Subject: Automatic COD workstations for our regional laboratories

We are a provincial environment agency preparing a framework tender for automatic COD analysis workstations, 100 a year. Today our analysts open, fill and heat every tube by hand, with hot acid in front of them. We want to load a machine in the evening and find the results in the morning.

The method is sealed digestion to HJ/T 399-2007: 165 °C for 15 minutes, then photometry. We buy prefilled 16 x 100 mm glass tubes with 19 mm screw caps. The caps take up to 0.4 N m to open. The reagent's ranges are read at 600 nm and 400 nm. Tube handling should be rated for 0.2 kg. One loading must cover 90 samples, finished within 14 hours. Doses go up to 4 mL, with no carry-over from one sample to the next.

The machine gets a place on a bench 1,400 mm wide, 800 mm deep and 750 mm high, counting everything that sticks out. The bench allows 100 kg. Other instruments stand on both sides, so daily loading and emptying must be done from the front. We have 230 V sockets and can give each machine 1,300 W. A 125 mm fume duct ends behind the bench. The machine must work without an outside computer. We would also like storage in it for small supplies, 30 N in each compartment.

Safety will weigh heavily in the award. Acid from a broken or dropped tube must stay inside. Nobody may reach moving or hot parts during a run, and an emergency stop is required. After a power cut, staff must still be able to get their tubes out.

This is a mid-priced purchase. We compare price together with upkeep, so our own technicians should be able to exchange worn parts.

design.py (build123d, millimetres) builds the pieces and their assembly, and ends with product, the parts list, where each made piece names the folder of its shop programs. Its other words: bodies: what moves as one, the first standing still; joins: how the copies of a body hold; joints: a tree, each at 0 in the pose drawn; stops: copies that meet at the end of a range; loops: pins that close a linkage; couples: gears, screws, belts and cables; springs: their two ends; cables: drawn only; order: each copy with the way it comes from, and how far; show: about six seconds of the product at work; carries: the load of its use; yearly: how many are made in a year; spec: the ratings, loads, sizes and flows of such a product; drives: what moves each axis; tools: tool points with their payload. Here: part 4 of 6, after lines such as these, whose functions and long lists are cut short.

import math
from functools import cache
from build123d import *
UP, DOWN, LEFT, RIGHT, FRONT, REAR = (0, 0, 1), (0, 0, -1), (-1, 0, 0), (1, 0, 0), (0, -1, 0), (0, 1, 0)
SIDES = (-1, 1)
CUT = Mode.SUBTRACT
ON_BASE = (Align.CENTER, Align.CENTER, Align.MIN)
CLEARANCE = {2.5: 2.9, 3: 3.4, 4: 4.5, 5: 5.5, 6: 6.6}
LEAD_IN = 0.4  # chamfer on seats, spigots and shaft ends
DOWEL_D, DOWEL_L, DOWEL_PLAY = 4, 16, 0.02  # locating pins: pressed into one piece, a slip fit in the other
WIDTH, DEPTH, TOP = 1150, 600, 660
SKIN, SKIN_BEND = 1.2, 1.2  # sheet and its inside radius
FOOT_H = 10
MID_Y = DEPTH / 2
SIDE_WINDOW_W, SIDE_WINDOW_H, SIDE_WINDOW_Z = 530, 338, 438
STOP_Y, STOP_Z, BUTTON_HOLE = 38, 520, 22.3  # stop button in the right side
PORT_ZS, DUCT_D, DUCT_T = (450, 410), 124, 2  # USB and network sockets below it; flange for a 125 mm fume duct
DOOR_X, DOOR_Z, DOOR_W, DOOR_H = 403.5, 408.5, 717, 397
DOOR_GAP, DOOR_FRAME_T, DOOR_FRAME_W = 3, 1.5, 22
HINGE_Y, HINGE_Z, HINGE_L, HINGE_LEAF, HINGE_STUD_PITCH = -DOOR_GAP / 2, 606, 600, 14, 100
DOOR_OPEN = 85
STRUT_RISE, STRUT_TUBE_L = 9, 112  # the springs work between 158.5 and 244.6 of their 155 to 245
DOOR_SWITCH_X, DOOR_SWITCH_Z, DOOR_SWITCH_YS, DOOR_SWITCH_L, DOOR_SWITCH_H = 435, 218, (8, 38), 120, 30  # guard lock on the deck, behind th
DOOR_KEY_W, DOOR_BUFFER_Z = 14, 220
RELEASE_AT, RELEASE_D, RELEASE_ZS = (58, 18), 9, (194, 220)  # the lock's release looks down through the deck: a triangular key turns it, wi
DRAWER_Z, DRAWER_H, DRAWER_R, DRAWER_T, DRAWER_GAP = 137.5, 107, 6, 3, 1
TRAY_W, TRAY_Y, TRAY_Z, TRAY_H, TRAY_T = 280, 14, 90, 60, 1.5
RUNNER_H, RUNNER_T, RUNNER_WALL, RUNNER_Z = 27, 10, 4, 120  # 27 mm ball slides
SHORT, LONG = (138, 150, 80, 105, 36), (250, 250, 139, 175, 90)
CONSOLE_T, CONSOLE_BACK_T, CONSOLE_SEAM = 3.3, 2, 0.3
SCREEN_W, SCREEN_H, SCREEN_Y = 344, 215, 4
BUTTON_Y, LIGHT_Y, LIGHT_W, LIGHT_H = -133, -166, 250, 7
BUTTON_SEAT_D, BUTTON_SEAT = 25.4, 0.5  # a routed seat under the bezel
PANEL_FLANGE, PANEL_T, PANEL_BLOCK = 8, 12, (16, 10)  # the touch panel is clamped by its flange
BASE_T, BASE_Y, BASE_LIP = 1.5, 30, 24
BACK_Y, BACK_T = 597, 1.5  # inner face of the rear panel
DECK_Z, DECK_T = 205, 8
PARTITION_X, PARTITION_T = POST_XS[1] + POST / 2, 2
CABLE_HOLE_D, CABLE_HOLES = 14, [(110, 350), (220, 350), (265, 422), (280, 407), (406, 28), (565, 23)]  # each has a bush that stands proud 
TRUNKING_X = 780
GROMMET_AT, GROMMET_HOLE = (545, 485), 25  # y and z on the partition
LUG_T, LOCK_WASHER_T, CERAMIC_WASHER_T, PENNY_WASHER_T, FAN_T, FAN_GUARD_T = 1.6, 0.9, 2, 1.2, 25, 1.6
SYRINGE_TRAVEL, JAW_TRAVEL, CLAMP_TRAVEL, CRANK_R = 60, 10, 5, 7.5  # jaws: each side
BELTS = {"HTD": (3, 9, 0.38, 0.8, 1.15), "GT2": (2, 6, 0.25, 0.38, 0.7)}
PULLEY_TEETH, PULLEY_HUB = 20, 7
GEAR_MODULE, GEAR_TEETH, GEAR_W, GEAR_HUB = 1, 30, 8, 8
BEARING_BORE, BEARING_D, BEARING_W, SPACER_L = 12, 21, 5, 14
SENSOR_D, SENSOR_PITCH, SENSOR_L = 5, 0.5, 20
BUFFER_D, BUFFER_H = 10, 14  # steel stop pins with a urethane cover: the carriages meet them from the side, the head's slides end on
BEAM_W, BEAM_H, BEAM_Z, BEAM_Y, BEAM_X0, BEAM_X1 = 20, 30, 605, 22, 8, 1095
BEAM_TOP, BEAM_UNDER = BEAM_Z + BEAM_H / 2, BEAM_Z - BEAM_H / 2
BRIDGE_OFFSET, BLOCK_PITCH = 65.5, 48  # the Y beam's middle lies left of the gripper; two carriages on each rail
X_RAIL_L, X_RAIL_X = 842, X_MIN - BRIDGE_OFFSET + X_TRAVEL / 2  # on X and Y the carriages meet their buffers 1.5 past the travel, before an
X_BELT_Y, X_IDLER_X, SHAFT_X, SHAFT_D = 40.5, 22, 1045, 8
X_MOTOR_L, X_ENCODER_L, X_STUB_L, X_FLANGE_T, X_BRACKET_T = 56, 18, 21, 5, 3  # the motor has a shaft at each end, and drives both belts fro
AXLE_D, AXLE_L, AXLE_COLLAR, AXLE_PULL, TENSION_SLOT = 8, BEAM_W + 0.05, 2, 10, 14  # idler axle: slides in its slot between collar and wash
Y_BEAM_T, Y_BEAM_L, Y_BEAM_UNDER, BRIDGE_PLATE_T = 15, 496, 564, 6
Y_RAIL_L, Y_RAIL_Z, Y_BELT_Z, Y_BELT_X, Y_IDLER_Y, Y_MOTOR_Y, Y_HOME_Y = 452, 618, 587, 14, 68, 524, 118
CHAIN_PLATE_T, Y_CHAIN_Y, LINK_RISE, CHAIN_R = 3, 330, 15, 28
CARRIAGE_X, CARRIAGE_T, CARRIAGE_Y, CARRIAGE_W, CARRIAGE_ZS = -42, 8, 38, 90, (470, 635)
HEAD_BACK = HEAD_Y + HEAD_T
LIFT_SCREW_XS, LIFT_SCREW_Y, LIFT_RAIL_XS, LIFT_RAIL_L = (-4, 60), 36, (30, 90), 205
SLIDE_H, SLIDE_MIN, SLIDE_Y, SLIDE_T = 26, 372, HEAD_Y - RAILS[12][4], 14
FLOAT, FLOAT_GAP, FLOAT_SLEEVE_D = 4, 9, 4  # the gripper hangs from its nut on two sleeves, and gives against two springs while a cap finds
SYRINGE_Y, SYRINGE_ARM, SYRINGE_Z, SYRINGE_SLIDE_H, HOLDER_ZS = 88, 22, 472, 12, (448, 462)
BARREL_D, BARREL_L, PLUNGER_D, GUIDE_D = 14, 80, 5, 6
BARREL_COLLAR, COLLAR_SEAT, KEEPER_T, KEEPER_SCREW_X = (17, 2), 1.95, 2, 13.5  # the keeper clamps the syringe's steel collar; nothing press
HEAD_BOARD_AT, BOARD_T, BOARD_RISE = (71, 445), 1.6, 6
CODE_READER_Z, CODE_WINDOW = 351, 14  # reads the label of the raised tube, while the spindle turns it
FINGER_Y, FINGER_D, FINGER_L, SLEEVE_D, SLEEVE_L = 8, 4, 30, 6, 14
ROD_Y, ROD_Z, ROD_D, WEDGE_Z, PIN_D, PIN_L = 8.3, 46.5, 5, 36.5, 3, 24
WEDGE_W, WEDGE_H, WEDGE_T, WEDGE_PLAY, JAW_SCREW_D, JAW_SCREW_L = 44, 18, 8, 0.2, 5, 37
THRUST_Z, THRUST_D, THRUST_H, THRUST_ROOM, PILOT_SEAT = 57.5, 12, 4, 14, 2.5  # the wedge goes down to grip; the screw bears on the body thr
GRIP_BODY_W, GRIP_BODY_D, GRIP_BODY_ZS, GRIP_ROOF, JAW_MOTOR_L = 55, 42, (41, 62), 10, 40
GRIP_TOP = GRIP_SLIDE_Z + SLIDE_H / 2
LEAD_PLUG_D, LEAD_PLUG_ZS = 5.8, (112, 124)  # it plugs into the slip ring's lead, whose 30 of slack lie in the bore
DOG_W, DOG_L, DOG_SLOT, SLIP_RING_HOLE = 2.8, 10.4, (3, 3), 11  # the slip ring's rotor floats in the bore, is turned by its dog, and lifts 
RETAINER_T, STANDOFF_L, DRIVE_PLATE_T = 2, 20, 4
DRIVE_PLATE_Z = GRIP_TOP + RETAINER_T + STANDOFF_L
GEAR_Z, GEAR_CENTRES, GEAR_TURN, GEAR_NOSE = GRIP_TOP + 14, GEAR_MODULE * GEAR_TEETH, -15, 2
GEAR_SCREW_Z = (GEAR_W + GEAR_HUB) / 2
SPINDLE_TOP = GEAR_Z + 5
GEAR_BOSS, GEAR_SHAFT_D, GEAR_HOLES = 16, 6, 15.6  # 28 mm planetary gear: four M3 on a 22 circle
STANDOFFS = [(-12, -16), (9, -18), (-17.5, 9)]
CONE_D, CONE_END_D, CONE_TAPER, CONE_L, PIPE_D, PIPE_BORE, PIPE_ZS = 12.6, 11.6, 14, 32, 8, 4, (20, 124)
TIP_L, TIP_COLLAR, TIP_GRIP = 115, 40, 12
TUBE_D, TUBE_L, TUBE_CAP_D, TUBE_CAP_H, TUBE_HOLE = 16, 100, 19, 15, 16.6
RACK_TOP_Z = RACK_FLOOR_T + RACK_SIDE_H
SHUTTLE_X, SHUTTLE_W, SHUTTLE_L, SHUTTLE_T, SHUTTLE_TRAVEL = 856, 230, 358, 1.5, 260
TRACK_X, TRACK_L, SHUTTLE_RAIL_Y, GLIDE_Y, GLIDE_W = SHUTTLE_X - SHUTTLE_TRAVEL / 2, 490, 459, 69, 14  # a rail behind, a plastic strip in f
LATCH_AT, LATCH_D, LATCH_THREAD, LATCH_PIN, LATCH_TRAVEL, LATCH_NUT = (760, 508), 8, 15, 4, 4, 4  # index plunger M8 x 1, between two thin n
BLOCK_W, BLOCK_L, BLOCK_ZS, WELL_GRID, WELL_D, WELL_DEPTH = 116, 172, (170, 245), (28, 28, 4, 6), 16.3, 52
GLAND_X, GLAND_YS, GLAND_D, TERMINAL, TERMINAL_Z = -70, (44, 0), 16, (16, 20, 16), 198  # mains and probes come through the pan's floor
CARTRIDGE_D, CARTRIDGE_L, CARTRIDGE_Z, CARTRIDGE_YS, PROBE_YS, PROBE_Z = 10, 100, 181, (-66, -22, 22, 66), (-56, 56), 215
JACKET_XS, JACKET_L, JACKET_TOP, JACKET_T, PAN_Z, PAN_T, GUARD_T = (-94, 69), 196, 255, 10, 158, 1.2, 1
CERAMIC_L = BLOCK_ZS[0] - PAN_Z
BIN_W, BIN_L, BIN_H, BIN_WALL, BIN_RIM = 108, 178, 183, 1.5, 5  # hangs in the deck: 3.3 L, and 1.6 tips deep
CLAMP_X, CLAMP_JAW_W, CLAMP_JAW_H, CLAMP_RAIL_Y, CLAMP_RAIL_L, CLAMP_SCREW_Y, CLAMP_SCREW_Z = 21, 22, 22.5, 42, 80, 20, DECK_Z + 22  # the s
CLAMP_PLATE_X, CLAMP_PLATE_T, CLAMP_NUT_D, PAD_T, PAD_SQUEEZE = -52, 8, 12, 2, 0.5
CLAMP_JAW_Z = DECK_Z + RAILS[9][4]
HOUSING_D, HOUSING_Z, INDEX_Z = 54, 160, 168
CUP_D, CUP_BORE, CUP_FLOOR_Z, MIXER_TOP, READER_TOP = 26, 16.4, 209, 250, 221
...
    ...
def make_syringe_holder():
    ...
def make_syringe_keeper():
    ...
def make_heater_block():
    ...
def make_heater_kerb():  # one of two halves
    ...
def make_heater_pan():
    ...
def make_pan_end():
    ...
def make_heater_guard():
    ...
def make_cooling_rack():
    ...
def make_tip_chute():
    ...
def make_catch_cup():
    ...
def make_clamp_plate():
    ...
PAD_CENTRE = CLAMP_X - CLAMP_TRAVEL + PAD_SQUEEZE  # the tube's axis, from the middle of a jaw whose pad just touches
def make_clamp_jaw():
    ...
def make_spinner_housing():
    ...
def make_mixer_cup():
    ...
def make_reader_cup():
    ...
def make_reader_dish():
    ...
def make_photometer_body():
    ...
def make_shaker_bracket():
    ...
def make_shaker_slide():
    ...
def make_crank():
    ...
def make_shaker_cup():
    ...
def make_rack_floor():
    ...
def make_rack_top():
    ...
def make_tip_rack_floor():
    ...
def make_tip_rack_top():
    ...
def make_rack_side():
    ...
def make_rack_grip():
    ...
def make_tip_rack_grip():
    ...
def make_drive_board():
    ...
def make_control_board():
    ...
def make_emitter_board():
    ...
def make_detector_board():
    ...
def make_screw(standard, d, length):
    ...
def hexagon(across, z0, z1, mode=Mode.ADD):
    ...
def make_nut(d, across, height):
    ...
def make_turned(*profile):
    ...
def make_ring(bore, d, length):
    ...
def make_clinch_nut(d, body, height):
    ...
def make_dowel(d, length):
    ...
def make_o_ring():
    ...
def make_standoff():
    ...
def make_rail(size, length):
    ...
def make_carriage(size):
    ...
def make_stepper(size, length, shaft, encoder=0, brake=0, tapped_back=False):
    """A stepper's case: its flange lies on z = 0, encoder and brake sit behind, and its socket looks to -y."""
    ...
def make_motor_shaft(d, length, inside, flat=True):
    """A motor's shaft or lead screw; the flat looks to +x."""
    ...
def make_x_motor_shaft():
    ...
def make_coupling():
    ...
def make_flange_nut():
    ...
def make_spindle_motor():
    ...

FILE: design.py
def make_slip_ring():
    with BuildPart() as ring:
        turned((6.9, 0), (24, 0), (24, 2), (12.5, 2), (12.5, 20), (0, 20), (0, 16), (6.9, 16))
        bores(CLEARANCE[2.5], 2, [Pos(x, 0, 2) for x in row(18, 2)])
    return ring.part


def make_slip_ring_rotor():
    dog = SPINDLE_TOP - DRIVE_PLATE_Z - DRIVE_PLATE_T
    with BuildPart() as rotor:
        turned((0, -13), (6, -13), (6.8, -12.6), (6.8, 15.5), (0, 15.5))
        block(-DOG_L / 2, DOG_L / 2, -DOG_W / 2, DOG_W / 2, dog - 2.5, dog - 0.5)
    return rotor.part


def make_pulley(kind, teeth, bore, hub=0, nose=0, half=0):
    """A flanged pulley about the middle of its teeth; the hub lies toward +z, with its set screw along x. nose: a boss that bears on a ball bearing's inner ring."""
    pitch, width, land, _, tooth = BELTS[kind]
    outer, half = belt_radius(kind, teeth) - land, half or {"HTD": 6.35, "GT2": 4.5}[kind]
    with BuildPart() as pulley:
        with BuildSketch():
            Circle(outer)
            with PolarLocations(outer, teeth):
                Rectangle(2 * tooth + 0.2, 0.66 * pitch, mode=CUT)
        extrude(amount=half - 1, both=True)
        rounds(2 * outer + 4, 1, [Pos(0, 0, -half), Pos(0, 0, half - 1)])
        if hub:
            rounds(hub, PULLEY_HUB, [Pos(0, 0, half)])
            bores(3, hub / 2, [seat((hub / 2, 0, 9.5 if kind == "HTD" else 8), RIGHT)])
        if nose:
            rounds(bore + 2.5, nose, [Pos(0, 0, -nose - half)])
        bores(bore, 40, [Pos(0, 0, 20)])
    return pulley.part


def make_gear(bore, hub, phase, nose=0):
    """An involute spur gear about the middle of its teeth, with a tooth at phase; the hub lies toward +z, with its set screw along x."""
    pitch_r, angle = GEAR_MODULE * GEAR_TEETH / 2, math.radians(20)
    base, root, tip = pitch_r * math.cos(angle), pitch_r - 1.25 * GEAR_MODULE, pitch_r + GEAR_MODULE
    involute = lambda r: math.tan(math.acos(min(1, base / r))) - math.acos(min(1, base / r))
    half = lambda r: math.degrees((math.pi * GEAR_MODULE / 4 - 0.03) / pitch_r + involute(pitch_r) - involute(r))
    radii = [root] + [base + (tip - base) * k / 4 for k in range(5)]
    flanks = [(r, -half(r)) for r in radii] + [(r, half(r)) for r in radii[::-1]]
    with BuildPart() as gear:
        with BuildSketch():
            Polygon(*[Vector(r, 0).rotate(Axis.Z, phase + turn + 360 * k / GEAR_TEETH) for k in range(GEAR_TEETH) for r, turn in flanks], align=None)
        extrude(amount=GEAR_W / 2, both=True)
        rounds(hub, GEAR_HUB, [Pos(0, 0, GEAR_W / 2)])
        if nose:
            rounds(bore + 2.5, nose, [Pos(0, 0, GEAR_W / 2 + GEAR_HUB)])
        bores(4, hub / 2, [seat((hub / 2, 0, GEAR_SCREW_Z), RIGHT)])
        bores(bore, 40, [Pos(0, 0, 20)])
    return gear.part


def make_belt(kind, span):
    """A toothed belt round two pulleys, at the origin and at x = span."""
    pitch, width, land, back, tooth = BELTS[kind]
    r = belt_radius(kind)
    half = [Rot(0, 0, 90 + 360 * k / PULLEY_TEETH) * Pos(r - land, 0) for k in range(PULLEY_TEETH // 2 + 1)]
    half += [Rot(0, 0, -90) * Pos(r - land, k * pitch) for k in range(1, int(span / pitch + 0.01))]
    spots = half + [Pos(span, 0) * Rot(0, 0, 180) * spot for spot in half]
    corners = [(0, -0.32 * pitch), (-tooth, -0.17 * pitch), (-tooth, 0.17 * pitch), (0, 0.32 * pitch)]
    with BuildPart() as belt:
        with BuildSketch(mode=Mode.PRIVATE) as outside, Locations((span / 2, 0)):
            SlotCenterToCenter(span, 2 * (r + back))
        inside = Wire.make_polygon([(spot * Pos(corner)).position for spot in spots for corner in corners])
        extrude(Pos(0, 0, -width / 2) * Face(outside.face().outer_wire(), [inside]), amount=width, dir=UP)
    return belt.part


def make_x_belt_clamp():
    tips = BEAM_Z + belt_radius("HTD") - BELTS["HTD"][2] - BELTS["HTD"][4]
    with BuildPart() as clamp:
        block(-20, 20, X_BELT_Y - 4.5, X_BELT_Y + 11, BEAM_Z, X_BELT_BACK)
        block(-20, 20, X_BELT_Y - 4.5, X_BELT_Y + 5, tips, X_BELT_BACK, CUT)  # its teeth are a plain face
        tap(BRIDGE, X_CLAMP_SCREWS, through=3)
    return clamp.part


def make_y_belt_clamp():
    pitch_z, edge = Y_BELT_Z + belt_radius("GT2"), Y_BELT_X - BRIDGE_OFFSET
    with BuildPart() as clamp:
        block(edge - 4, CARRIAGE_X, CARRIAGE_Y - 15, CARRIAGE_Y + 15, Y_BELT_Z + 1, Y_BELT_Z + 14)
        block(edge - 4, edge + 3.5, CARRIAGE_Y - 15, CARRIAGE_Y + 15, pitch_z - BELTS["GT2"][2] - BELTS["GT2"][4], pitch_z + BELTS["GT2"][3], CUT)  # its teeth are a plain face
        tap(HEAD, Y_CLAMP_SCREWS, through=1)
    return clamp.part


def make_chain_link():
    with BuildPart() as link:
        block(-10, 6, -10, 10, 0, LINK_RISE + 10)
        block(6, 28, -6, 6, 0, 3)
        bores(16, 16, [seat((6, 0, LINK_RISE), RIGHT)])
        clear(CHAIN_LINKS[0], LINK_SCREWS[0])
    return link.part


def make_hinge_leaf(fixed):
    knuckle, count = 2.8, 15
    y0, y1 = (-1, 0) if fixed else (-DOOR_GAP, 1 - DOOR_GAP)
    with BuildPart() as leaf:
        block(-HINGE_L / 2, HINGE_L / 2, y0, y1, HINGE_Z - HINGE_LEAF, HINGE_Z - 1.6)
        length = HINGE_L / count - 0.2
        for x in row(HINGE_L / count, count)[0 if fixed else 1::2]:
            block(x - length / 2, x + length / 2, y0, y1, HINGE_Z - 1.6, HINGE_Z)
            rounds(knuckle, length, [seat((x - length / 2, HINGE_Y, HINGE_Z), RIGHT)])
        pin = [seat((0.1 - HINGE_L / 2, HINGE_Y, HINGE_Z), RIGHT)]
        rounds(1.4 if fixed else 1.5, HINGE_L - 0.2, pin, Mode.ADD if fixed else CUT)
        if fixed:
            rounds(3, 6, [seat((x, 0, z), REAR) for x, z in HINGE_STUDS])
    return leaf.part


STRUT_L = strut_length(0)
STRUT_GLAND = STRUT_L - STRUT_TUBE_L  # where the piston ends its way


def ball_socket(z):
    rounds(13, 11, [seat((5.5, 0, z), LEFT)])
    with Locations((0, 0, z)):
        Sphere(4.05, mode=CUT)
    bores(6.5, 5.5, [seat((5.5, 0, z), RIGHT)])


def make_strut_rod():
    piston = STRUT_GLAND + strut_length(DOOR_OPEN) - STRUT_L
    with BuildPart() as rod:
        turned((0, 5), (6, 5), (6, piston), (12.9, piston), (12.9, piston + 6), (0, piston + 6))
        ball_socket(0)
    return rod.part


def make_strut_tube():
    end = STRUT_L - 12
    with BuildPart() as tube:
        turned((6.1, STRUT_GLAND - 12), (15, STRUT_GLAND - 12), (15, end), (8, end), (8, STRUT_L - 5), (0, STRUT_L - 5), (0, end - 4), (13, end - 4), (13, STRUT_GLAND), (6.1, STRUT_GLAND))
        ball_socket(STRUT_L)
    return tube.part


def make_ball_stud():
    with BuildPart() as stud:
        rounds(6, 8, [Pos(0, 0, -8)])
        hexagon(8, 0, 2.5)
        rounds(5, STRUT_RISE - 2.5, [Pos(0, 0, 2.5)])
        with Locations((0, 0, STRUT_RISE)):
            Sphere(4)
    return stud.part


def make_runner(kind, fixed):
    half = kind[1] / 2
    with BuildPart() as rail:
        if fixed:
            block(0, 8.5, -half, half, RUNNER_Z - RUNNER_H / 2, RUNNER_Z + RUNNER_H / 2)
            block(RUNNER_WALL, 8.5, -half, half, RUNNER_Z - 12, RUNNER_Z + 12, CUT)
        else:
            block(5, RUNNER_T, -half, half, RUNNER_Z - 11.9, RUNNER_Z + 11.9)
        bores(4, RUNNER_T, [seat((RUNNER_T, y, RUNNER_Z), RIGHT) for y in row(kind[4], 3)])
    return rail.part


def make_door_switch():
    (y0, y1), x0 = DOOR_SWITCH_YS, -15
    with BuildPart() as switch:
        block(x0, x0 + DOOR_SWITCH_L, y0, y1, DECK_Z, DECK_Z + DOOR_SWITCH_H)
        fillet(switch.edges().filter_by(Axis.Z), 3)
        block(-DOOR_KEY_W / 2 - 1, DOOR_KEY_W / 2 + 1, y0, y1 - 8, DOOR_SWITCH_Z - 3, DOOR_SWITCH_Z + 2.5, CUT)  # the bolt inside is not drawn
        bores(RELEASE_D + 0.1, RELEASE_ZS[1] - DECK_Z + 0.1, [seat((*RELEASE_AT, DECK_Z), DOWN)])
        clear(DOOR_SWITCH, DOOR_SWITCH_SCREWS)
    return switch.part


def make_lock_release():
    with BuildPart() as release:
        rounds(RELEASE_D, RELEASE_ZS[1] - RELEASE_ZS[0], [Pos(0, 0, RELEASE_ZS[0])])
        with BuildSketch(Plane.XY.offset(RELEASE_ZS[0])):
            RegularPolygon(3.5, 3)
        extrude(amount=5, mode=CUT)
    return release.part


def make_latch_body():
    with BuildPart() as body:
        turned((0, -LATCH_THREAD), (LATCH_D - 1.2, -LATCH_THREAD), (LATCH_D, 0.6 - LATCH_THREAD), (LATCH_D, 0), (0, 0))
        hexagon(10, 0, 5)
        bores(LATCH_PIN + 0.06, LATCH_THREAD + 5, [Pos(0, 0, 5)])
    return body.part


def make_latch_pin():
    tip = -LATCH_THREAD - LATCH_TRAVEL
    return make_turned((0, tip), (LATCH_PIN - 0.6, tip), (LATCH_PIN, tip + 0.3), (LATCH_PIN, 5.3), (11, 5.3), (12, 11), (18, 15), (18, 18), (12, 21.5), (0, 22.3))


def make_door_key():
    with BuildPart() as key:
        block(-DOOR_KEY_W, DOOR_KEY_W, -DOOR_GAP, 1.5 - DOOR_GAP, DOOR_SWITCH_Z - 6, DOOR_SWITCH_Z + 8)
        block(-DOOR_KEY_W / 2, DOOR_KEY_W / 2, -DOOR_GAP, 26, DOOR_SWITCH_Z - 1, DOOR_SWITCH_Z + 1)
        block(-4, 4, 17, 23, DOOR_SWITCH_Z - 1, DOOR_SWITCH_Z + 1, CUT)
    return key.part


def make_port(width, height):
    with BuildPart() as port:
        turned((0, -30), (19, -30), (19, -16), (22, -16), (22, 0), (27, 0), (27, 2), (25, 3), (0, 3))
        block(-height / 2, height / 2, -width / 2, width / 2, -8, 3, CUT)
    return port.part


def make_duct_flange():
    with BuildPart() as flange:
        with BuildSketch():
            RectangleRounded(DUCT_D + 10, DUCT_D + 10, 6)
            with GridLocations(105, 105, 2, 2):
                Circle(CLEARANCE[4] / 2, mode=CUT)
        extrude(amount=DUCT_T)
        rounds(DUCT_D, 35, [Pos()])
        rounds(DUCT_D - 2 * DUCT_T, 35, [Pos()], CUT)
    return flange.part

def make_waste_bin():
    with BuildPart() as waste:
        with BuildSketch(Plane.XY.offset(DECK_Z - BIN_H)):
            RectangleRounded(BIN_W, BIN_L, 6)
        extrude(amount=BIN_H - 0.5)
        for s in SIDES:  # it hangs by a rim at each end
            block(6 - BIN_W / 2, BIN_W / 2 - 6, s * (BIN_L / 2 - BIN_WALL), s * BIN_L / 2, DECK_Z - 1, DECK_Z)
            block(6 - BIN_W / 2, BIN_W / 2 - 6, s * (BIN_L / 2 - BIN_WALL), s * (BIN_L / 2 + BIN_RIM), DECK_Z, DECK_Z + 2)
        with BuildSketch(section_plane("Y", BIN_L / 2 - BIN_WALL)), Locations((0, DECK_Z + 17)):  # its handle
            RectangleRounded(80, 32, 4)
            SlotOverall(60, 18, mode=CUT)
        extrude(amount=-2 * BIN_WALL)
        with BuildSketch(Plane.XY.offset(DECK_Z - BIN_H + BIN_WALL)):
            RectangleRounded(BIN_W - 2 * BIN_WALL, BIN_L - 2 * BIN_WALL, 6 - BIN_WALL)
        extrude(amount=BIN_H, mode=CUT)
    return waste.part


def make_gland():
    with BuildPart() as gland:
        turned((10, -7), (GLAND_D, -7), (GLAND_D, 0), (17, 0), (17, 17), (14, 20), (10, 20))
        hexagon(18, 0, 3)
        hexagon(18, 8, 16)
        bores(10, 20, [Pos(0, 0, 20)])
    return gland.part


def make_terminal_block():
    with BuildPart() as terminals:
        Box(*TERMINAL, align=ON_BASE)
        bores(3.5, 4, [Pos(x, y, TERMINAL[2]) for x, y in grid(9, 13)])
        clear(TERMINAL_BLOCK, TERMINAL_SCREW)
    return terminals.part


def make_touch_panel():
    with BuildPart() as panel:
        with BuildSketch():
            RectangleRounded(SCREEN_W, SCREEN_H, 2)
        extrude(amount=-CONSOLE_T)
        x, y = SCREEN_W / 2 + PANEL_FLANGE, SCREEN_H / 2 + PANEL_FLANGE
        block(-x, x, -y, y, -PANEL_T, -CONSOLE_T)
        block(-100, 100, -95, 35, -30, -PANEL_T)  # the computer
    return panel.part


def make_fan(side, pitch):
    with BuildPart() as fan:
        with BuildSketch():
            RectangleRounded(side, side, 4)
            Circle(0.47 * side, mode=CUT)
            with GridLocations(pitch, pitch, 2, 2):
                Circle(2.15, mode=CUT)
        extrude(amount=FAN_T)
        rounds(0.38 * side, 23, [Pos()])
        with PolarLocations(0.33 * side, 4), Locations((0, 0, 1.5)):
            Box(0.32 * side, 3, 3)
        with PolarLocations(0.3 * side, 7), Locations(Pos(0, 0, 13) * Rot(60 if side < 100 else 30, 0, 0)):
            Box(0.28 * side, 0.22 * side, 1.2)
    return fan.part


def make_fan_guard(pitch):
    with BuildPart() as guard:
        with BuildSketch():
            for r in range(round(0.53 * pitch), 4, -7):
                Circle(r + FAN_GUARD_T / 2)
                Circle(r - FAN_GUARD_T / 2, mode=CUT)
            for turn in (45, -45):
                Rectangle(pitch * math.sqrt(2), FAN_GUARD_T, rotation=turn)
            with GridLocations(pitch, pitch, 2, 2):
                Circle(4)
                Circle(2.3, mode=CUT)
        extrude(amount=FAN_GUARD_T)
    return guard.part


def unit_case(name):
    """An electrical unit on z = 0, with a row of terminals on a step at +x."""
    length, width, height, _ = UNIT_SIZES[name]
    block(-length / 2, length / 2, -width / 2, width / 2, 0, height)
    block(length / 2 - 15, length / 2, -width / 2, width / 2, height - 12, height, CUT)
    rounds(6, 3, [Pos(length / 2 - 8, y, height - 12) for y in terminal_ys(name)])
    if length > 90:  # vents
        with Locations((-12, 0, height)), GridLocations(10, 1, int(length / 16), 1):
            Box(4, width - 30, 3, mode=CUT)


def make_supply(name):
    """Its base is tapped."""
    with BuildPart() as supply:
        unit_case(name)
        bores(SUPPLY_SCREWS[name].d, 6, [seat((x, y, 0), DOWN) for x, y in UNIT_HOLES[name]])
    return supply.part


def make_unit(name):
    """Its foot has plain holes, in notches that are open to the side."""
    with BuildPart() as unit:
        unit_case(name)
        for x, y in UNIT_HOLES[name]:
            with Locations(Pos(x, y, UNIT_FOOT) * Rot(0, 0, math.degrees(math.atan2(y, x)))):
                Box(2 * UNIT_NOTCH, UNIT_NOTCH, UNIT_SIZES[name][2], align=(Align.MIN, Align.CENTER, Align.MIN), mode=CUT)
                Cylinder(UNIT_NOTCH / 2, UNIT_SIZES[name][2], align=ON_BASE, mode=CUT)
        bores(CLEARANCE[4], UNIT_FOOT, [Pos(x, y, UNIT_FOOT) for x, y in UNIT_HOLES[name]])
    return unit.part


def make_safety_relay():
    """Two sprung hooks hold it on the rail."""
    (length, width, *_), edge, hook = UNIT_SIZES["safety"], DIN_W / 2 + 0.1, DIN_H - DIN_T - 0.1
    with BuildPart() as relay:
        unit_case("safety")
        block(-length, length, -width, width, 0, UNIT_FOOT, CUT)
        block(-length, length, -edge, edge, 0, DIN_H, CUT)
        for s in SIDES:
            for y in (edge - 1, edge + 1.5):
                block(-length, length, s * y, s * (y + 1), 0, 25, CUT)
            with BuildSketch(Plane.YZ):
                Polygon(*[(s * edge, UNIT_FOOT), (s * edge, hook), (s * (edge - 0.7), hook)][::s], align=None)
            extrude(amount=length / 2, both=True)
    return relay.part


def make_din_rail():
    wall, flange = DIN_BASE / 2, DIN_H - DIN_T
    with BuildPart() as rail:
        bent("X", -DIN_L / 2, DIN_L / 2, [(-DIN_W / 2, flange), (-wall, flange), (-wall, 0), (wall, 0), (wall, flange), (DIN_W / 2, flange)], DIN_T, 0.8)
        bores(CLEARANCE[4], DIN_T, [Pos(x, y, DIN_T) for x, y in UNIT_HOLES["rail"]])
    return rail.part


def make_inlet():
    with BuildPart() as inlet:
        with BuildSketch():
            RectangleRounded(31, 51.5, 2)
            SlotOverall(50, 12)
        extrude(amount=3)
        with BuildSketch():
            RectangleRounded(27, 47, 2)
        extrude(amount=-45)
        block(-12, 12, -21, -5, -13, 3, CUT)
        block(-10, 10, 8, 20, 3, 6)  # the rocker
        clear(INLET, INLET_SCREWS)
    return inlet.part


def make_earth_lug():
    with BuildPart() as lug:
        rounds(8, LUG_T, [Pos()])
        block(0, 8, -2.1, 2.1, 0, LUG_T)
        rounds(4.2, 7, [seat((7, 0, 2.1), RIGHT)])
        bores(2.6, 6, [seat((14, 0, 2.1), RIGHT)])
        bores(4.3, LUG_T, [Pos(0, 0, LUG_T)])
    return lug.part


def make_grommet():
    body, barb, end = GROMMET_HOLE - 0.1, -PARTITION_T - 0.1, -10
    with BuildPart() as grommet:
        turned((22, 1.5), (28, 1.5), (28, 0), (body, 0), (body, barb), (GROMMET_HOLE + 0.8, barb), (body - 0.6, end), (22, end))
        with PolarLocations(GROMMET_HOLE / 2, 6):  # slits between the barbed fingers
            Box(6, 1.5, -end, align=(Align.CENTER, Align.CENTER, Align.MAX), mode=CUT)
    return grommet.part


def make_code_reader():
    with BuildPart() as reader:
        block(-17, 17, HEAD_BACK, HEAD_BACK + 22, CODE_READER_Z - 13, CODE_READER_Z + 13)
        bores(10, 2, [seat((0, HEAD_BACK, CODE_READER_Z), FRONT)])
        tap(HEAD, CODE_READER_SCREWS, through=1)
    return reader.part


def make_cutout():
    with BuildPart() as switch:
        with BuildSketch():
            SlotOverall(32, 9)
        extrude(amount=1)
        rounds(15, 13, [Pos()])
        with Locations((0, -4, 13), (0, 4, 13)):
            Box(6.3, 0.8, 6, align=ON_BASE)
        bores(CLEARANCE[3], 1, [Pos(x, 0, 1) for x in row(24, 2)])
    return switch.part


def make_jacket():
    (x0, x1), y = JACKET_XS, JACKET_L / 2
    with BuildPart() as jacket:
        block(x0, x1, -y, y, PAN_Z, JACKET_TOP)
        block(x0 + JACKET_T, x1 - JACKET_T, JACKET_T - y, y - JACKET_T, PAN_Z, BLOCK_ZS[1], CUT)
        bores(WELL_D + 2, JACKET_T, [Pos(x, y, JACKET_TOP) for x, y in grid(*WELL_GRID)])
    return jacket.part


def make_jacket_floor():
    (x0, x1), y = JACKET_XS, JACKET_L / 2 - JACKET_T - 0.5
    with BuildPart() as floor:
        block(x0 + JACKET_T + 0.5, x1 - JACKET_T - 0.5, -y, y, PAN_Z, BLOCK_ZS[0])
        rounds(10.4, BLOCK_ZS[0] - PAN_Z, [Pos(x, y, PAN_Z) for x, y in HEATER_FEET], CUT)
        rounds(23, BLOCK_ZS[0] - PAN_Z, [Pos(GLAND_X, y, PAN_Z) for y in GLAND_YS], CUT)
    return floor.part


def make_pad():
    with BuildPart() as pad:
        with BuildSketch(Plane.XY.offset(CLAMP_JAW_Z)):
            with Locations((-PAD_CENTRE, 0)):
                Circle(TUBE_D / 2 + PAD_T)
                Circle(TUBE_D / 2, mode=CUT)
            Rectangle(CLAMP_JAW_W, 30, mode=Mode.INTERSECT)
        extrude(amount=CLAMP_JAW_H)
    return pad.part


def make_box(length, width, height):
    with BuildPart() as box:
        Box(length, width, height, align=ON_BASE)
    return box.part


def make_trunking():
    with BuildPart() as duct:
        block(-11, 11, BACK_Y - 3, BACK_Y, DECK_Z + 15, BEAM_UNDER)
    return duct.part


def make_tube():
    return make_turned((0, 0), (TUBE_D - 2, 0), (TUBE_D, 1), (TUBE_D, TUBE_L), (TUBE_D - 2, TUBE_L), (TUBE_D - 2, 1.5), (0, 1.5))


def make_tube_cap():
    rim, top = TUBE_L + 3 - TUBE_CAP_H, TUBE_L + 3
    return make_turned((TUBE_D, rim), (TUBE_CAP_D, rim), (TUBE_CAP_D, top), (0, top), (0, TUBE_L), (TUBE_D, TUBE_L))


def make_tip():
    return make_turned((12.43, 0), (15, 0), (15, -TIP_COLLAR), (12.4, -TIP_COLLAR), (1.8, -TIP_L), (0.8, -TIP_L), (11, -TIP_COLLAR), (CONE_END_D - 0.02, LEAD_IN - TIP_GRIP))


def screws(bought):
    """All copies of the screw of that standard and size."""
    return [place * make_screw(s.standard, s.d, s.length) for s in Screws.sets if s.bought == bought for place in s.places]


def at(places, piece):
    return [place * piece for place in places]


def along(screw_sets, depth):
    """Places so far down the screws' shanks, looking toward their tips: where their nuts sit."""
    return [place * Pos(0, 0, -depth) * Rot(180, 0, 0) for s in screw_sets for place in s.places]


def nuts(piece):
    return [place for name, screw_set, depth in NUTS if name == piece for place in along([screw_set], depth)]


PANEL_SEATS = [place * Pos(0, 0, PANEL_T - CONSOLE_T) for place in PANEL_BLOCKS]
M3_NUTS = [DOOR * seat((x, SKIN, z), REAR) for x, z in HINGE_STUDS] + along([INLET_SCREWS], 3 + BACK_T)
M6_NUTS = [stud * seat((0, 0, -DOOR_FRAME_T), DOWN) for stud in STRUT_STUDS]
STOP_BUTTON = seat((WIDTH, STOP_Y, STOP_Z), RIGHT)
POWER_BUTTON = CONSOLE * CONSOLE_FACE * Pos(0, BUTTON_Y, -BUTTON_SEAT)
LIGHT = CONSOLE * CONSOLE_FACE * Pos(0, LIGHT_Y, -CONSOLE_T - 0.5)
SPINNER_MOTORS = [spinner * Pos(0, 0, HOUSING_Z) for spinner in SPINNERS]
IDLERS = [axle * Pos(0, 0, AXLE_COLLAR) for axle in X_AXLES]
O_RINGS = [rim * Pos(0, 0, RING_CORD / 2 - RING_GROOVE[1]) for rim in (MIXER * Pos(MIXER_THROW, 0, MIXER_TOP), READER * Pos(0, 0, READER_TOP), SHAKER * Pos(0, 0, SHAKER_ZS[1] + SHAKER_CUP_H))]
DOWELS = [place * Pos(0, 0, -DOWEL_L / 2) for place in FOOT_DOWELS + BEAM_DOWELS + HEAD_DOWELS + READER_DOWELS + PHOTOMETER_DOWELS]

if __name__ == "__main__":
    assembly = Compound(children=[
        make_base(),  # Base-1
        make_hood(),  # Hood-1
        make_front_panel(),  # Front panel-1
        *at(CORNER_CAPS, make_corner_cap()),  # Corner cap
        *at(HOOD_TABS + SILL_TABS, make_hood_tab()),  # Hood tab
        *at(VENT_PANELS, make_vent_panel()),  # Vent panel
        make_service_cover(),  # Service cover-1
        make_rear_panel(),  # Rear panel-1
        seat((0, MID_Y, SIDE_WINDOW_Z), LEFT, FRONT) * make_side_window(),  # Side window-1
        seat((DOOR_X, -DOOR_GAP - DOOR_FRAME_T, DOOR_Z), FRONT, RIGHT) * make_door_pane(),  # Door pane-1
        DOOR * make_door_frame(),  # Door frame-1
        DOOR * make_hinge_leaf(True),  # Hinge leaf-1
        DOOR * make_hinge_leaf(False),  # Hinge door leaf-1
        *at([DOOR * seat((x, -DOOR_GAP, DOOR_BUFFER_Z), FRONT) for x in row(600, 2)], make_turned((0, 0), (8, 0), (8, -3), (0, -3))),  # Door buffer
        *at(STRUT_BRACKETS, make_strut_bracket()),  # Strut bracket
        *at(STRUT_STUDS, make_ball_stud()),  # Ball stud
        *at(STRUTS, make_strut_rod()),  # Gas spring rod
        *at(STRUTS, make_strut_tube()),  # Gas spring tube
        DOOR_SWITCH * make_door_switch(),  # Door switch-1
        RELEASE * make_lock_release(),  # Lock release-1

        DOOR_SWITCH * make_door_key(),  # Door key-1
        PORTS[0] * make_port(13, 6),  # USB socket-1
        PORTS[1] * make_port(12, 11),  # Network socket-1
        STOP_BUTTON * make_turned((0, -47), (20, -47), (20, -14), (22, -14), (22, 0), (29.5, 0), (29.5, 11), (20, 11), (20, 20), (40, 20), (40, 32), (30, 39), (0, 39)),  # Stop button-1
        *at([STOP_BUTTON * seat((0, 0, -SKIN), DOWN), POWER_BUTTON * seat((0, 0, BUTTON_SEAT - CONSOLE_T), DOWN), *[port * seat((0, 0, -SKIN), DOWN) for port in PORTS]], make_nut(22, 25, 3)),  # Button nut
        *at(DRAWERS[:2], make_drawer_front()),  # Drawer front
        DRAWERS[2] * make_wide_drawer_front(),  # Wide drawer front-1
        *at([drawer * seat((x, DRAWER_T, z), REAR) for drawer in DRAWERS for x, z in DRAWER_BOSSES], make_turned((0, 0), (8, 0), (8, TRAY_Y - DRAWER_T), (4, TRAY_Y - DRAWER_T), (4, 2), (0, 2))),  # Weld bush
        DRAWERS[0] * make_short_drawer_tray(),  # Short drawer tray-1
        *at(DRAWERS[1:], make_drawer_tray()),  # Drawer tray
        *at(RUNNERS[:2], make_short_runner_bracket()),  # Short runner bracket
        *at(RUNNERS[2:], make_runner_bracket()),  # Runner bracket
        *at(RUNNERS[:2], make_runner(SHORT, True)),  # Short runner
        *at(RUNNERS[2:], make_runner(LONG, True)),  # Runner
        *at(RUNNERS[:2], make_runner(SHORT, False)),  # Short runner rail
        *at(RUNNERS[2:], make_runner(LONG, False)),  # Runner rail
        CHUTE * make_waste_bin(),  # Waste bin-1
        CONSOLE * make_console(),  # Console-1
        CONSOLE * make_console_back(),  # Console back-1
        *at([CONSOLE * place for place in CONSOLE_BLOCKS], make_console_block()),  # Console block
        *at(PANEL_BLOCKS, make_panel_block()),  # Panel block
        *at(PANEL_SEATS + AXLE_ENDS, make_ring(4.3, 16, PENNY_WASHER_T)),  # Penny washer
        *at([CONSOLE * place * Rot(180, 0, 0) for place in CONSOLE_BLOCKS] + PANEL_SEATS, make_turned((4, -8), (5, -8), (5, 0), (4, 0))),  # Insert
        CONSOLE * CONSOLE_FACE * Pos(0, SCREEN_Y, 0) * make_touch_panel(),  # Touch panel-1
        POWER_BUTTON * make_turned((0, -30), (19, -30), (19, -16), (22, -16), (22, 0), (25, 0), (25, 1), (21, 2.2), (17, 2.2), (17, 1.6), (16, 1.6), (16, 2.5), (0, 2.5)),  # Power button-1
        LIGHT * make_light_strip(),  # Light strip-1
        LIGHT * Pos(0, 0, -2) * make_box(LIGHT_W - 10, LIGHT_H - 1, 2),  # LED bar-1
        *at([pillar * Pos(0, 0, -BASE_T) for pillar in PILLARS], make_turned((0, -FOOT_H), (21, -FOOT_H), (25, -2), (25, 0), (6, 0), (6, 18), (0, 18))),  # Foot
        *at(PILLARS, make_pillar()),  # Pillar
        make_deck(),  # Deck-1
        *at(POSTS, make_post()),  # Post
        *at(DOWELS, make_dowel(DOWEL_D, DOWEL_L)),  # Dowel
        *at(DECK_BUSHES, make_turned((10, -DECK_T), (CABLE_HOLE_D - 0.1, -DECK_T), (CABLE_HOLE_D - 0.1, 0), (17, 0), (17, 4), (10, 4))),  # Deck bush
        *at([station * Pos(0, 0, DECK_Z) for station in (MIXER, SHAKER, READER)], make_spill_collar()),  # Spill collar
        make_spill_tray(),  # Spill tray-1
        *at(TRAY_ENDS, make_tray_end()),  # Tray end
        *at(TRAY_PINS + SHUTTLE_PINS, make_rack_pin()),  # Rack pin
        SHUTTLE_RAIL * make_rail(9, TRACK_L),  # Shuttle rail-1
        *at(SHUTTLE_BLOCKS, make_carriage(9)),  # Shuttle block
        GLIDE * make_glide_strip(),  # Glide strip-1
        make_shuttle(),  # Shuttle-1
        LATCH * make_latch_body(),  # Index plunger-1
        LATCH * make_latch_pin(),  # Index pin-1
        *at([LATCH * Pos(0, 0, z) for z in (-LATCH_NUT, -2 * LATCH_NUT - SHUTTLE_T)], make_nut(LATCH_D, 13, LATCH_NUT)),  # Plunger nut
        make_partition(),  # Partition-1
        *at(X_BEAMS, make_x_beam()),  # X beam
        *at(X_RAILS, make_rail(15, X_RAIL_L)),  # X rail
        *at(X_BLOCKS, make_carriage(15)),  # X block
        *at(BUFFERS, make_turned((0, -5.5), (4, -5.5), (4, 0), (BUFFER_D, 0), (BUFFER_D, BUFFER_H), (0, BUFFER_H))),  # Buffer
        *at(X_AXLES + [Y_AXLE], make_idler_axle()),  # Idler axle
        *at(IDLERS, make_ring(4.1, 7, 13)),  # X idler core
        *at([idler * Pos(0, 0, 6.5) for idler in IDLERS], make_pulley("HTD", PULLEY_TEETH, 7.1)),  # X idler
        *at([axle * Pos(X_IDLER_X - SHAFT_X, 0, 0) for axle in X_AXLES] + PILLOWS, make_turned((8, -4), (16, -4), (16, 0), (18, 0), (18, 1), (8, 1))),  # Shaft bearing
        *at(CROSS_SHAFTS, make_cross_shaft()),  # Cross shaft
        make_cross_member(),  # Cross member-1
        *at(PILLOWS, make_bearing_block()),  # Bearing block
        *at(COUPLINGS, make_coupling()),  # Coupling
        *at(X_PULLEYS, make_pulley("HTD", PULLEY_TEETH, SHAFT_D, 16, 1.05)),  # X pulley
        *at([seat((X_IDLER_X, y, BEAM_Z), FRONT, RIGHT) for y in X_BELT_YS], make_belt("HTD", SHAFT_X - X_IDLER_X)),  # X belt
        make_x_motor_bracket(),  # X motor bracket-1
        X_MOTOR * make_stepper(23, X_MOTOR_L, SHAFT_D, X_ENCODER_L),  # X motor-1
        X_MOTOR * Rot(0, 0, 90) * make_x_motor_shaft(),  # X motor shaft-1
        make_chain_trough(),  # Chain trough-1
        *at(CHAIN_LINKS, make_chain_link()),  # Chain link
        *at(SENSORS, make_turned((0, 0), (SENSOR_D, 0), (SENSOR_D, SENSOR_L), (0, SENSOR_L))),  # Home sensor
        *at(BRIDGE_ENDS, make_bridge_plate()),  # Bridge plate
        *at(BRIDGE_ENDS, make_belt_block()),  # Belt block
        *at(BRIDGE_ENDS, make_x_belt_clamp()),  # X belt clamp
        BRIDGE * make_y_beam(),  # Y beam-1
        BRIDGE * make_chain_plate(),  # Chain plate-1
        Y_RAIL * make_rail(15, Y_RAIL_L),  # Y rail-1
        *at(Y_BLOCKS, make_carriage(15)),  # Y block
        Y_MOTOR * make_stepper(17, 48, 5, 15),  # Y motor-1
        Y_MOTOR * Rot(0, 0, 90) * make_motor_shaft(5, 24, 42),  # Y motor shaft-1
        Y_PULLEY * make_pulley("GT2", PULLEY_TEETH, 5, 16),  # Motor pulley-1
        Y_AXLE * Pos(0, 0, -BEAM_W) * make_ring(8.2, 16, BEAM_W - Y_BEAM_T),  # Axle spacer-1
        Y_AXLE * Pos(0, 0, AXLE_COLLAR) * make_ring(4.1, 7, 9),  # Y idler core-1
        Y_AXLE * Pos(0, 0, AXLE_COLLAR + 4.5) * make_pulley("GT2", PULLEY_TEETH, 7.1, half=4.3),  # Y idler-1
        BRIDGE * seat((Y_BELT_X, Y_IDLER_Y, Y_BELT_Z), RIGHT, REAR) * make_belt("GT2", Y_MOTOR_Y - Y_IDLER_Y),  # Y belt-1
        HEAD * make_y_belt_clamp(),  # Y belt clamp-1
        HEAD * make_y_carriage(),  # Y carriage-1
        HEAD * make_chain_bracket(),  # Chain bracket-1
        HEAD * make_head_plate(),  # Head plate-1
        HEAD * make_motor_plate(),  # Motor plate-1
        HEAD * make_head_cover(),  # Head cover-1
        HEAD * make_code_reader(),  # Code reader-1
        *at(LIFT_RAILS, make_rail(12, LIFT_RAIL_L)),  # Lift rail
        *at(LIFT_BLOCKS, make_carriage(12)),  # Lift block
        HEAD_MOTORS[0] * make_stepper(17, 40, 8, 15, 25),  # Gripper lift motor-1
        HEAD_MOTORS[0] * make_motor_shaft(8, 200, 34, False),  # Gripper lift screw-1
        LIFT_NUTS[0] * make_flange_nut(),  # Gripper lift nut-1
        *at([place * Pos(0, 0, -SLIDE_H) for place in FLOAT_SEATS], make_ring(3.1, FLOAT_SLEEVE_D, SLIDE_H + FLOAT_GAP)),  # Float sleeve
        *at(FLOAT_SEATS, make_float_spring()),  # Float spring
        HEAD_MOTORS[1] * make_stepper(17, 40, 8, 15),  # Pipette lift motor-1
        HEAD_MOTORS[1] * make_motor_shaft(8, 200, 34, False),  # Pipette lift screw-1
        LIFT_NUTS[1] * make_flange_nut(),  # Pipette lift nut-1
        HEAD_MOTORS[2] * make_stepper(17, 34, 8),  # Syringe motor-1
        HEAD_MOTORS[2] * make_motor_shaft(8, 100, 28, False),  # Syringe screw-1
        SYRINGE_NUT * make_flange_nut(),  # Syringe nut-1
        HEAD * make_syringe_slide(),  # Syringe slide-1
        HEAD * make_syringe_holder(),  # Syringe holder-1
        KEEPER * make_syringe_keeper(),  # Syringe keeper-1
        HEAD * Pos(SYRINGE_ARM, SYRINGE_Y, HOLDER_ZS[1]) * make_ring(6.2, 10, SYRINGE_Z - HOLDER_ZS[1]),  # Syringe stop-1
        HEAD * Pos(SYRINGE_ARM, SYRINGE_Y, HOLDER_ZS[0]) * make_dowel(GUIDE_D, 116),  # Syringe guide-1
        SYRINGE * make_turned((10.3, BARREL_COLLAR[1]), BARREL_COLLAR, (BARREL_COLLAR[0], 0), (BARREL_D, 0), (BARREL_D, -BARREL_L), (6, -BARREL_L), (6, -BARREL_L - 10), (2, -BARREL_L - 10), (2, 4 - BARREL_L), (10.3, 4 - BARREL_L)),  # Syringe barrel-1
        SYRINGE * make_turned((0, 4.5 - BARREL_L), (10.25, 4.5 - BARREL_L), (10.25, 12 - BARREL_L), (PLUNGER_D, 12 - BARREL_L), (PLUNGER_D, 24), (0, 24)),  # Syringe plunger-1
        GRIPPER * make_gripper_slide(),  # Gripper slide-1
        *at(BEARINGS, make_ring(15, BEARING_D, BEARING_W)),  # Bearing outer ring
        *at(BEARINGS, make_ring(BEARING_BORE, 14.9, BEARING_W)),  # Bearing inner ring
        *at([pair * Pos(0, 0, BEARING_W) for pair in BEARING_PAIRS], make_bearing_spacer()),  # Bearing spacer
        *at([pair * Pos(0, 0, BEARING_W) for pair in BEARING_PAIRS], make_inner_spacer()),  # Inner spacer
        GRIPPER * make_bearing_retainer(),  # Bearing retainer-1
        *at([GRIPPER * Pos(x, y, GRIP_TOP + RETAINER_T) for x, y in STANDOFFS], make_standoff()),  # Standoff
        GRIPPER * make_drive_plate(),  # Drive plate-1
        SPINDLE_MOTOR * make_spindle_motor(),  # Spindle motor-1
        GEARS[1] * Pos(0, 0, GEAR_Z - DRIVE_PLATE_Z - DRIVE_PLATE_T) * make_motor_shaft(GEAR_SHAFT_D, 23, 19),  # Spindle motor shaft-1
        GEARS[1] * make_gear(GEAR_SHAFT_D, 16, 180 / GEAR_TEETH - 90 - GEAR_TURN),  # Motor gear-1
        GEARS[0] * make_gear(BEARING_BORE, 22, -90 - GEAR_TURN, GEAR_NOSE),  # Spindle gear-1
        GRIPPER * Pos(0, 0, DRIVE_PLATE_Z + DRIVE_PLATE_T) * make_slip_ring(),  # Slip ring-1
        GRIPPER * Pos(0, 0, DRIVE_PLATE_Z + DRIVE_PLATE_T) * make_slip_ring_rotor(),  # Slip ring rotor-1
        GRIPPER * Pos(0, 0, LEAD_PLUG_ZS[0]) * make_dowel(LEAD_PLUG_D, LEAD_PLUG_ZS[1] - LEAD_PLUG_ZS[0]),  # Lead plug-1
        GRIPPER * make_spindle(),  # Spindle-1
        JAW_MOTOR * make_stepper(17, JAW_MOTOR_L, JAW_SCREW_D, tapped_back=True),  # Jaw motor-1
        JAW_MOTOR * make_motor_shaft(JAW_SCREW_D, JAW_SCREW_L, 26, False),  # Jaw screw-1
        GRIPPER * make_gripper_body(),  # Gripper body-1
        GRIPPER * Pos(0, 0, THRUST_Z - 1) * make_ring(JAW_SCREW_D + 0.2, THRUST_D, 1),  # Thrust washer-1
        GRIPPER * Pos(0, 0, THRUST_Z - THRUST_H) * make_ring(JAW_SCREW_D, THRUST_D - 0.2, THRUST_H - 1),  # Thrust bearing-1
        GRIPPER * seat((0, 0, THRUST_Z - THRUST_H), DOWN) * make_nut(JAW_SCREW_D, 8, 2.5),  # Thrust nut-1
        GRIPPER * make_wedge(),  # Wedge-1
        GRIPPER * seat((0, 0, WEDGE_Z), REAR, UP) * make_wedge_nut(),  # Wedge nut-1
        *at(JAWS, make_jaw()),  # Jaw
        *at([GRIPPER * seat((-GRIP_BODY_W / 2, s * ROD_Y, ROD_Z), RIGHT) for s in SIDES], make_dowel(ROD_D, GRIP_BODY_W)),  # Jaw rod
        *at([jaw * seat((0, -PIN_L / 2, WEDGE_Z), REAR) for jaw in JAWS], make_dowel(PIN_D, PIN_L)),  # Wedge pin
        *at(FINGERS, make_dowel(FINGER_D, FINGER_L)),  # Finger
        *at(FINGERS, make_ring(FINGER_D, SLEEVE_D, SLEEVE_L)),  # Finger sleeve
        PIPETTE * make_pipette_slide(),  # Pipette slide-1
        PIPETTE * make_pipette_tube(),  # Pipette tube-1
        PIPETTE * make_tip_cone(),  # Tip cone-1
        PIPETTE * Pos(0, 0, PIPE_ZS[1]) * make_turned((2.5, -4), (5, -4), (5, 0), (10, 0), (10, 17), (4, 17), (4, 4), (2.5, 4)),  # Push-in fitting-1
        PIPETTE * Pos(0, 0, TIP_GRIP) * make_tip(),  # Pipette tip-1
        *at(TIPS, make_tip()),  # Spare tip
        *at(KERBS, make_heater_kerb()),  # Heater kerb
        HEATER * make_heater_pan(),  # Heater pan-1
        *at(PAN_ENDS, make_pan_end()),  # Pan end
        *at([HEATER * Pos(x, y, z) for feet, z in ((HEATER_FEET, PAN_Z), (PAN_FEET, DECK_Z)) for x, y in feet], make_ring(4.5, 10, CERAMIC_L)),  # Ceramic spacer
        *at([HEATER * seat((x, y, PAN_Z - PAN_T), DOWN) for x, y in HEATER_FEET], make_ring(4.3, 10, CERAMIC_WASHER_T)),  # Ceramic washer
        HEATER * make_jacket_floor(),  # Insulating board-1
        HEATER * make_heater_block(),  # Digestion block-1
        *at([HEATER * seat((-BLOCK_W / 2, y, CARTRIDGE_Z), RIGHT) for y in CARTRIDGE_YS], make_dowel(CARTRIDGE_D, CARTRIDGE_L)),  # Cartridge heater
        *at([HEATER * seat((-BLOCK_W / 2, y, PROBE_Z), LEFT) for y in PROBE_YS], make_turned((0, -16), (6, -16), (6, 0), (10, 0), (10, 5), (4, 5), (4, 9), (0, 9))),  # Temperature probe
        HEATER * seat((-BLOCK_W / 2, 0, PROBE_Z), LEFT, UP) * make_cutout(),  # Thermal cutout-1
        TERMINAL_BLOCK * make_terminal_block(),  # Terminal block-1
        *at(GLANDS, make_gland()),  # Gland
        *at([gland * seat((0, 0, -PAN_T), DOWN) for gland in GLANDS], make_nut(GLAND_D, 19, 3)),  # Gland nut
        HEATER * make_jacket(),  # Insulating jacket-1
        HEATER * make_heater_guard(),  # Heater guard-1
        COOLER * make_cooling_rack(),  # Cooling rack-1
        *at(COOLER_FANS + [BAY_FAN], make_fan(60, 50)),  # Small fan
        EXHAUST_FAN * make_fan(120, 105),  # Exhaust fan-1
        EXHAUST_FAN * Pos(0, 0, FAN_T) * make_fan_guard(105),  # Fan guard-1
        *at([fan * Pos(0, 0, FAN_T) for fan in COOLER_FANS], make_fan_guard(50)),  # Small fan guard
        EXHAUST_FAN * seat((0, 0, -BACK_T), DOWN, RIGHT) * make_duct_flange(),  # Duct flange-1
        CHUTE * make_tip_chute(),  # Tip chute-1
        CLAMP * make_clamp_plate(),  # Clamp plate-1
        CLAMP * make_catch_cup(),  # Catch cup-1
        CLAMP_RAIL * make_rail(9, CLAMP_RAIL_L),  # Clamp rail-1
        *at(CLAMP_BLOCKS, make_carriage(9)),  # Clamp block
        *at(CLAMP_JAWS, make_clamp_jaw()),  # Clamp jaw
        *at([CLAMP_JAWS[0], CLAMP_JAWS[1] * Rot(0, 0, 180)], make_pad()),  # Clamp pad
        CLAMP_MOTOR * make_stepper(17, 34, 8),  # Clamp motor-1
        CLAMP_MOTOR * make_motor_shaft(8, 88, 28, False),  # Clamp screw-1
        *at([jaw * seat((-9, CLAMP_SCREW_Y, CLAMP_SCREW_Z), RIGHT) for jaw in CLAMP_JAWS], make_ring(8.1, CLAMP_NUT_D, 18)),  # Clamp nut
        *at(SPINNERS, make_spinner_housing()),  # Spinner housing
        *at(SPINNER_MOTORS, make_stepper(17, 20, 5)),  # Spinner motor
        *at([motor * Rot(0, 0, 180) for motor in SPINNER_MOTORS], make_motor_shaft(5, 24, 14)),  # Spinner motor shaft
        MIXER * make_mixer_cup(),  # Mixer cup-1
        READER * make_reader_cup(),  # Reader cup-1
        READER * make_reader_dish(),  # Reader dish-1
        *at(O_RINGS, make_o_ring()),  # Cup ring
        READER * make_photometer_body(),  # Photometer body-1
        FILTERS[0] * Pos(0, 0, -FILTER_T) * make_dowel(FILTER_D, FILTER_T),  # Orange filter-1
        FILTERS[1] * Pos(0, 0, -FILTER_T) * make_dowel(FILTER_D, FILTER_T),  # Violet filter-1
        OPTIC_BOARDS[0] * make_emitter_board(),  # Emitter board-1

        OPTIC_BOARDS[1] * make_detector_board(),  # Detector board-1
        SHAKER * make_shaker_bracket(),  # Shaker bracket-1
        *at([SHAKER * Pos(s * SHAKER_ROD_X, 0, SHAKER_FOOT_Z) for s in SIDES], make_dowel(SHAKER_ROD_D, DECK_Z - SHAKER_FOOT_Z)),  # Shaker rod
        SHAKER_MOTOR * make_stepper(17, 40, 5),  # Shaker motor-1
        SHAKER_MOTOR * Rot(0, 0, 90) * make_motor_shaft(5, 24, 34),  # Shaker motor shaft-1
        CRANK * make_crank(),  # Crank-1
        CRANK * Pos(-CRANK_R, 0, 5) * make_dowel(PIN_D, 16),  # Crank pin-1
        CRANK * Pos(-CRANK_R, 0, 16.5) * make_ring(PIN_D, ROLLER_D, 4),  # Crank roller-1
        SHAKER * make_shaker_slide(),  # Shaker slide-1
        SHAKER * Pos(0, 0, SHAKER_ZS[1]) * make_shaker_cup(),  # Shaker cup-1
        *at(TUBE_RACKS, make_rack_floor()),  # Rack floor
        *at([rack * Pos(0, 0, RACK_TOP_Z) for rack in TUBE_RACKS], make_rack_top()),  # Rack top
        *at(TIP_RACKS, make_tip_rack_floor()),  # Tip rack floor
        *at([rack * Pos(0, 0, RACK_TOP_Z) for rack in TIP_RACKS], make_tip_rack_top()),  # Tip rack top
        *at(RACK_SIDES, make_rack_side()),  # Rack side
        *at(RACK_GRIPS, make_rack_grip()),  # Rack grip
        *at(TIP_RACK_GRIPS, make_tip_rack_grip()),  # Tip rack grip
        *at(REAGENTS, make_tube()),  # Reagent tube
        *at(REAGENTS, make_tube_cap()),  # Reagent cap
        *at(SAMPLES, make_tube()),  # Sample tube
        SUPPLY_24 * make_supply("24 V"),  # Motion supply-1
        SUPPLY_24 * make_motion_supply_plate(),  # Motion supply plate-1
        SUPPLY_12 * make_supply("12 V"),  # Computer supply-1
        SUPPLY_12 * make_computer_supply_plate(),  # Computer supply plate-1
        *at(UNIT_STUDS, make_turned((0, 0), (4, 0), (4, STUD_L - 0.5), (3, STUD_L), (0, STUD_L))),  # Clinch stud
        RELAY * make_unit("relay"),  # Heater relay-1
        SAFETY * make_din_rail(),  # DIN rail-1
        SAFETY * make_safety_relay(),  # Safety relay-1
        X_DRIVER * make_unit("driver"),  # X driver-1
        FUSES * make_unit("fuses"),  # Fuse block-1
        *at([BAY_BOARD, HEAD_BOARD], make_drive_board()),  # Drive board
        CONTROLLER * make_control_board(),  # Control board-1
        *at(BAY_STANDOFFS + SUPPLY_STANDOFFS, make_ring(3, 4.2, PARTITION_T + BOARD_RISE)),  # Board standoff
        *at([HEAD_BOARD * Pos(x, y, -BOARD_RISE) for x, y in board_holes(DRIVE_BOARD)], make_ring(3.2, 6, BOARD_RISE)),  # Board spacer
        INLET * make_inlet(),  # Mains inlet-1
        EARTH_BAR * make_unit("earth"),  # Earth bar-1
        *at(EARTH_LUGS.values(), make_earth_lug()),  # Earth lug
        *at([lug * Pos(0, 0, LUG_T) for lug in EARTH_LUGS.values()], make_ring(4.1, 7.6, LOCK_WASHER_T)),  # Lock washer
        *at(GROMMETS, make_grommet()),  # Grommet
        Pos(TRUNKING_X, 0, 0) * make_trunking(),  # Trunking-1
        *at(nuts("Clinch nut"), make_clinch_nut(4, 7.9, 2)),  # Clinch nut
        *at(nuts("Small clinch nut"), make_clinch_nut(3, 6.3, 1.5)),  # Small clinch nut
        *at(M3_NUTS, make_nut(3, 5.5, 2.4)),  # Nut M3
        *at(nuts("Nut M4") + STUD_NUTS, make_nut(4, 7, 3.2)),  # Nut M4
        *at(M6_NUTS, make_nut(6, 10, 3.2)),  # Nut M6
        *screws("DIN464 M4x10"),  # Thumb screw M4x10
        *screws("ISO4017 M4x20"),  # Hex screw M4x20
        *screws("ISO4026 M3x4"),  # Set screw M3x4
        *screws("ISO4026 M3x6"),  # Set screw M3x6
        *screws("ISO4026 M4x5"),  # Set screw M4x5
        *screws("ISO4026 M4x6"),  # Set screw M4x6
        *screws("ISO4026 M4x10"),  # Set screw M4x10
        *screws("ISO4762 M2.5x6"),  # Cap screw M2.5x6
        *screws("ISO4762 M3x4"),  # Cap screw M3x4
        *screws("ISO4762 M3x6"),  # Cap screw M3x6
        *screws("ISO4762 M3x8"),  # Cap screw M3x8
        *screws("ISO4762 M3x10"),  # Cap screw M3x10
        *screws("ISO4762 M3x12"),  # Cap screw M3x12
        *screws("ISO4762 M3x14"),  # Cap screw M3x14
        *screws("ISO4762 M3x16"),  # Cap screw M3x16
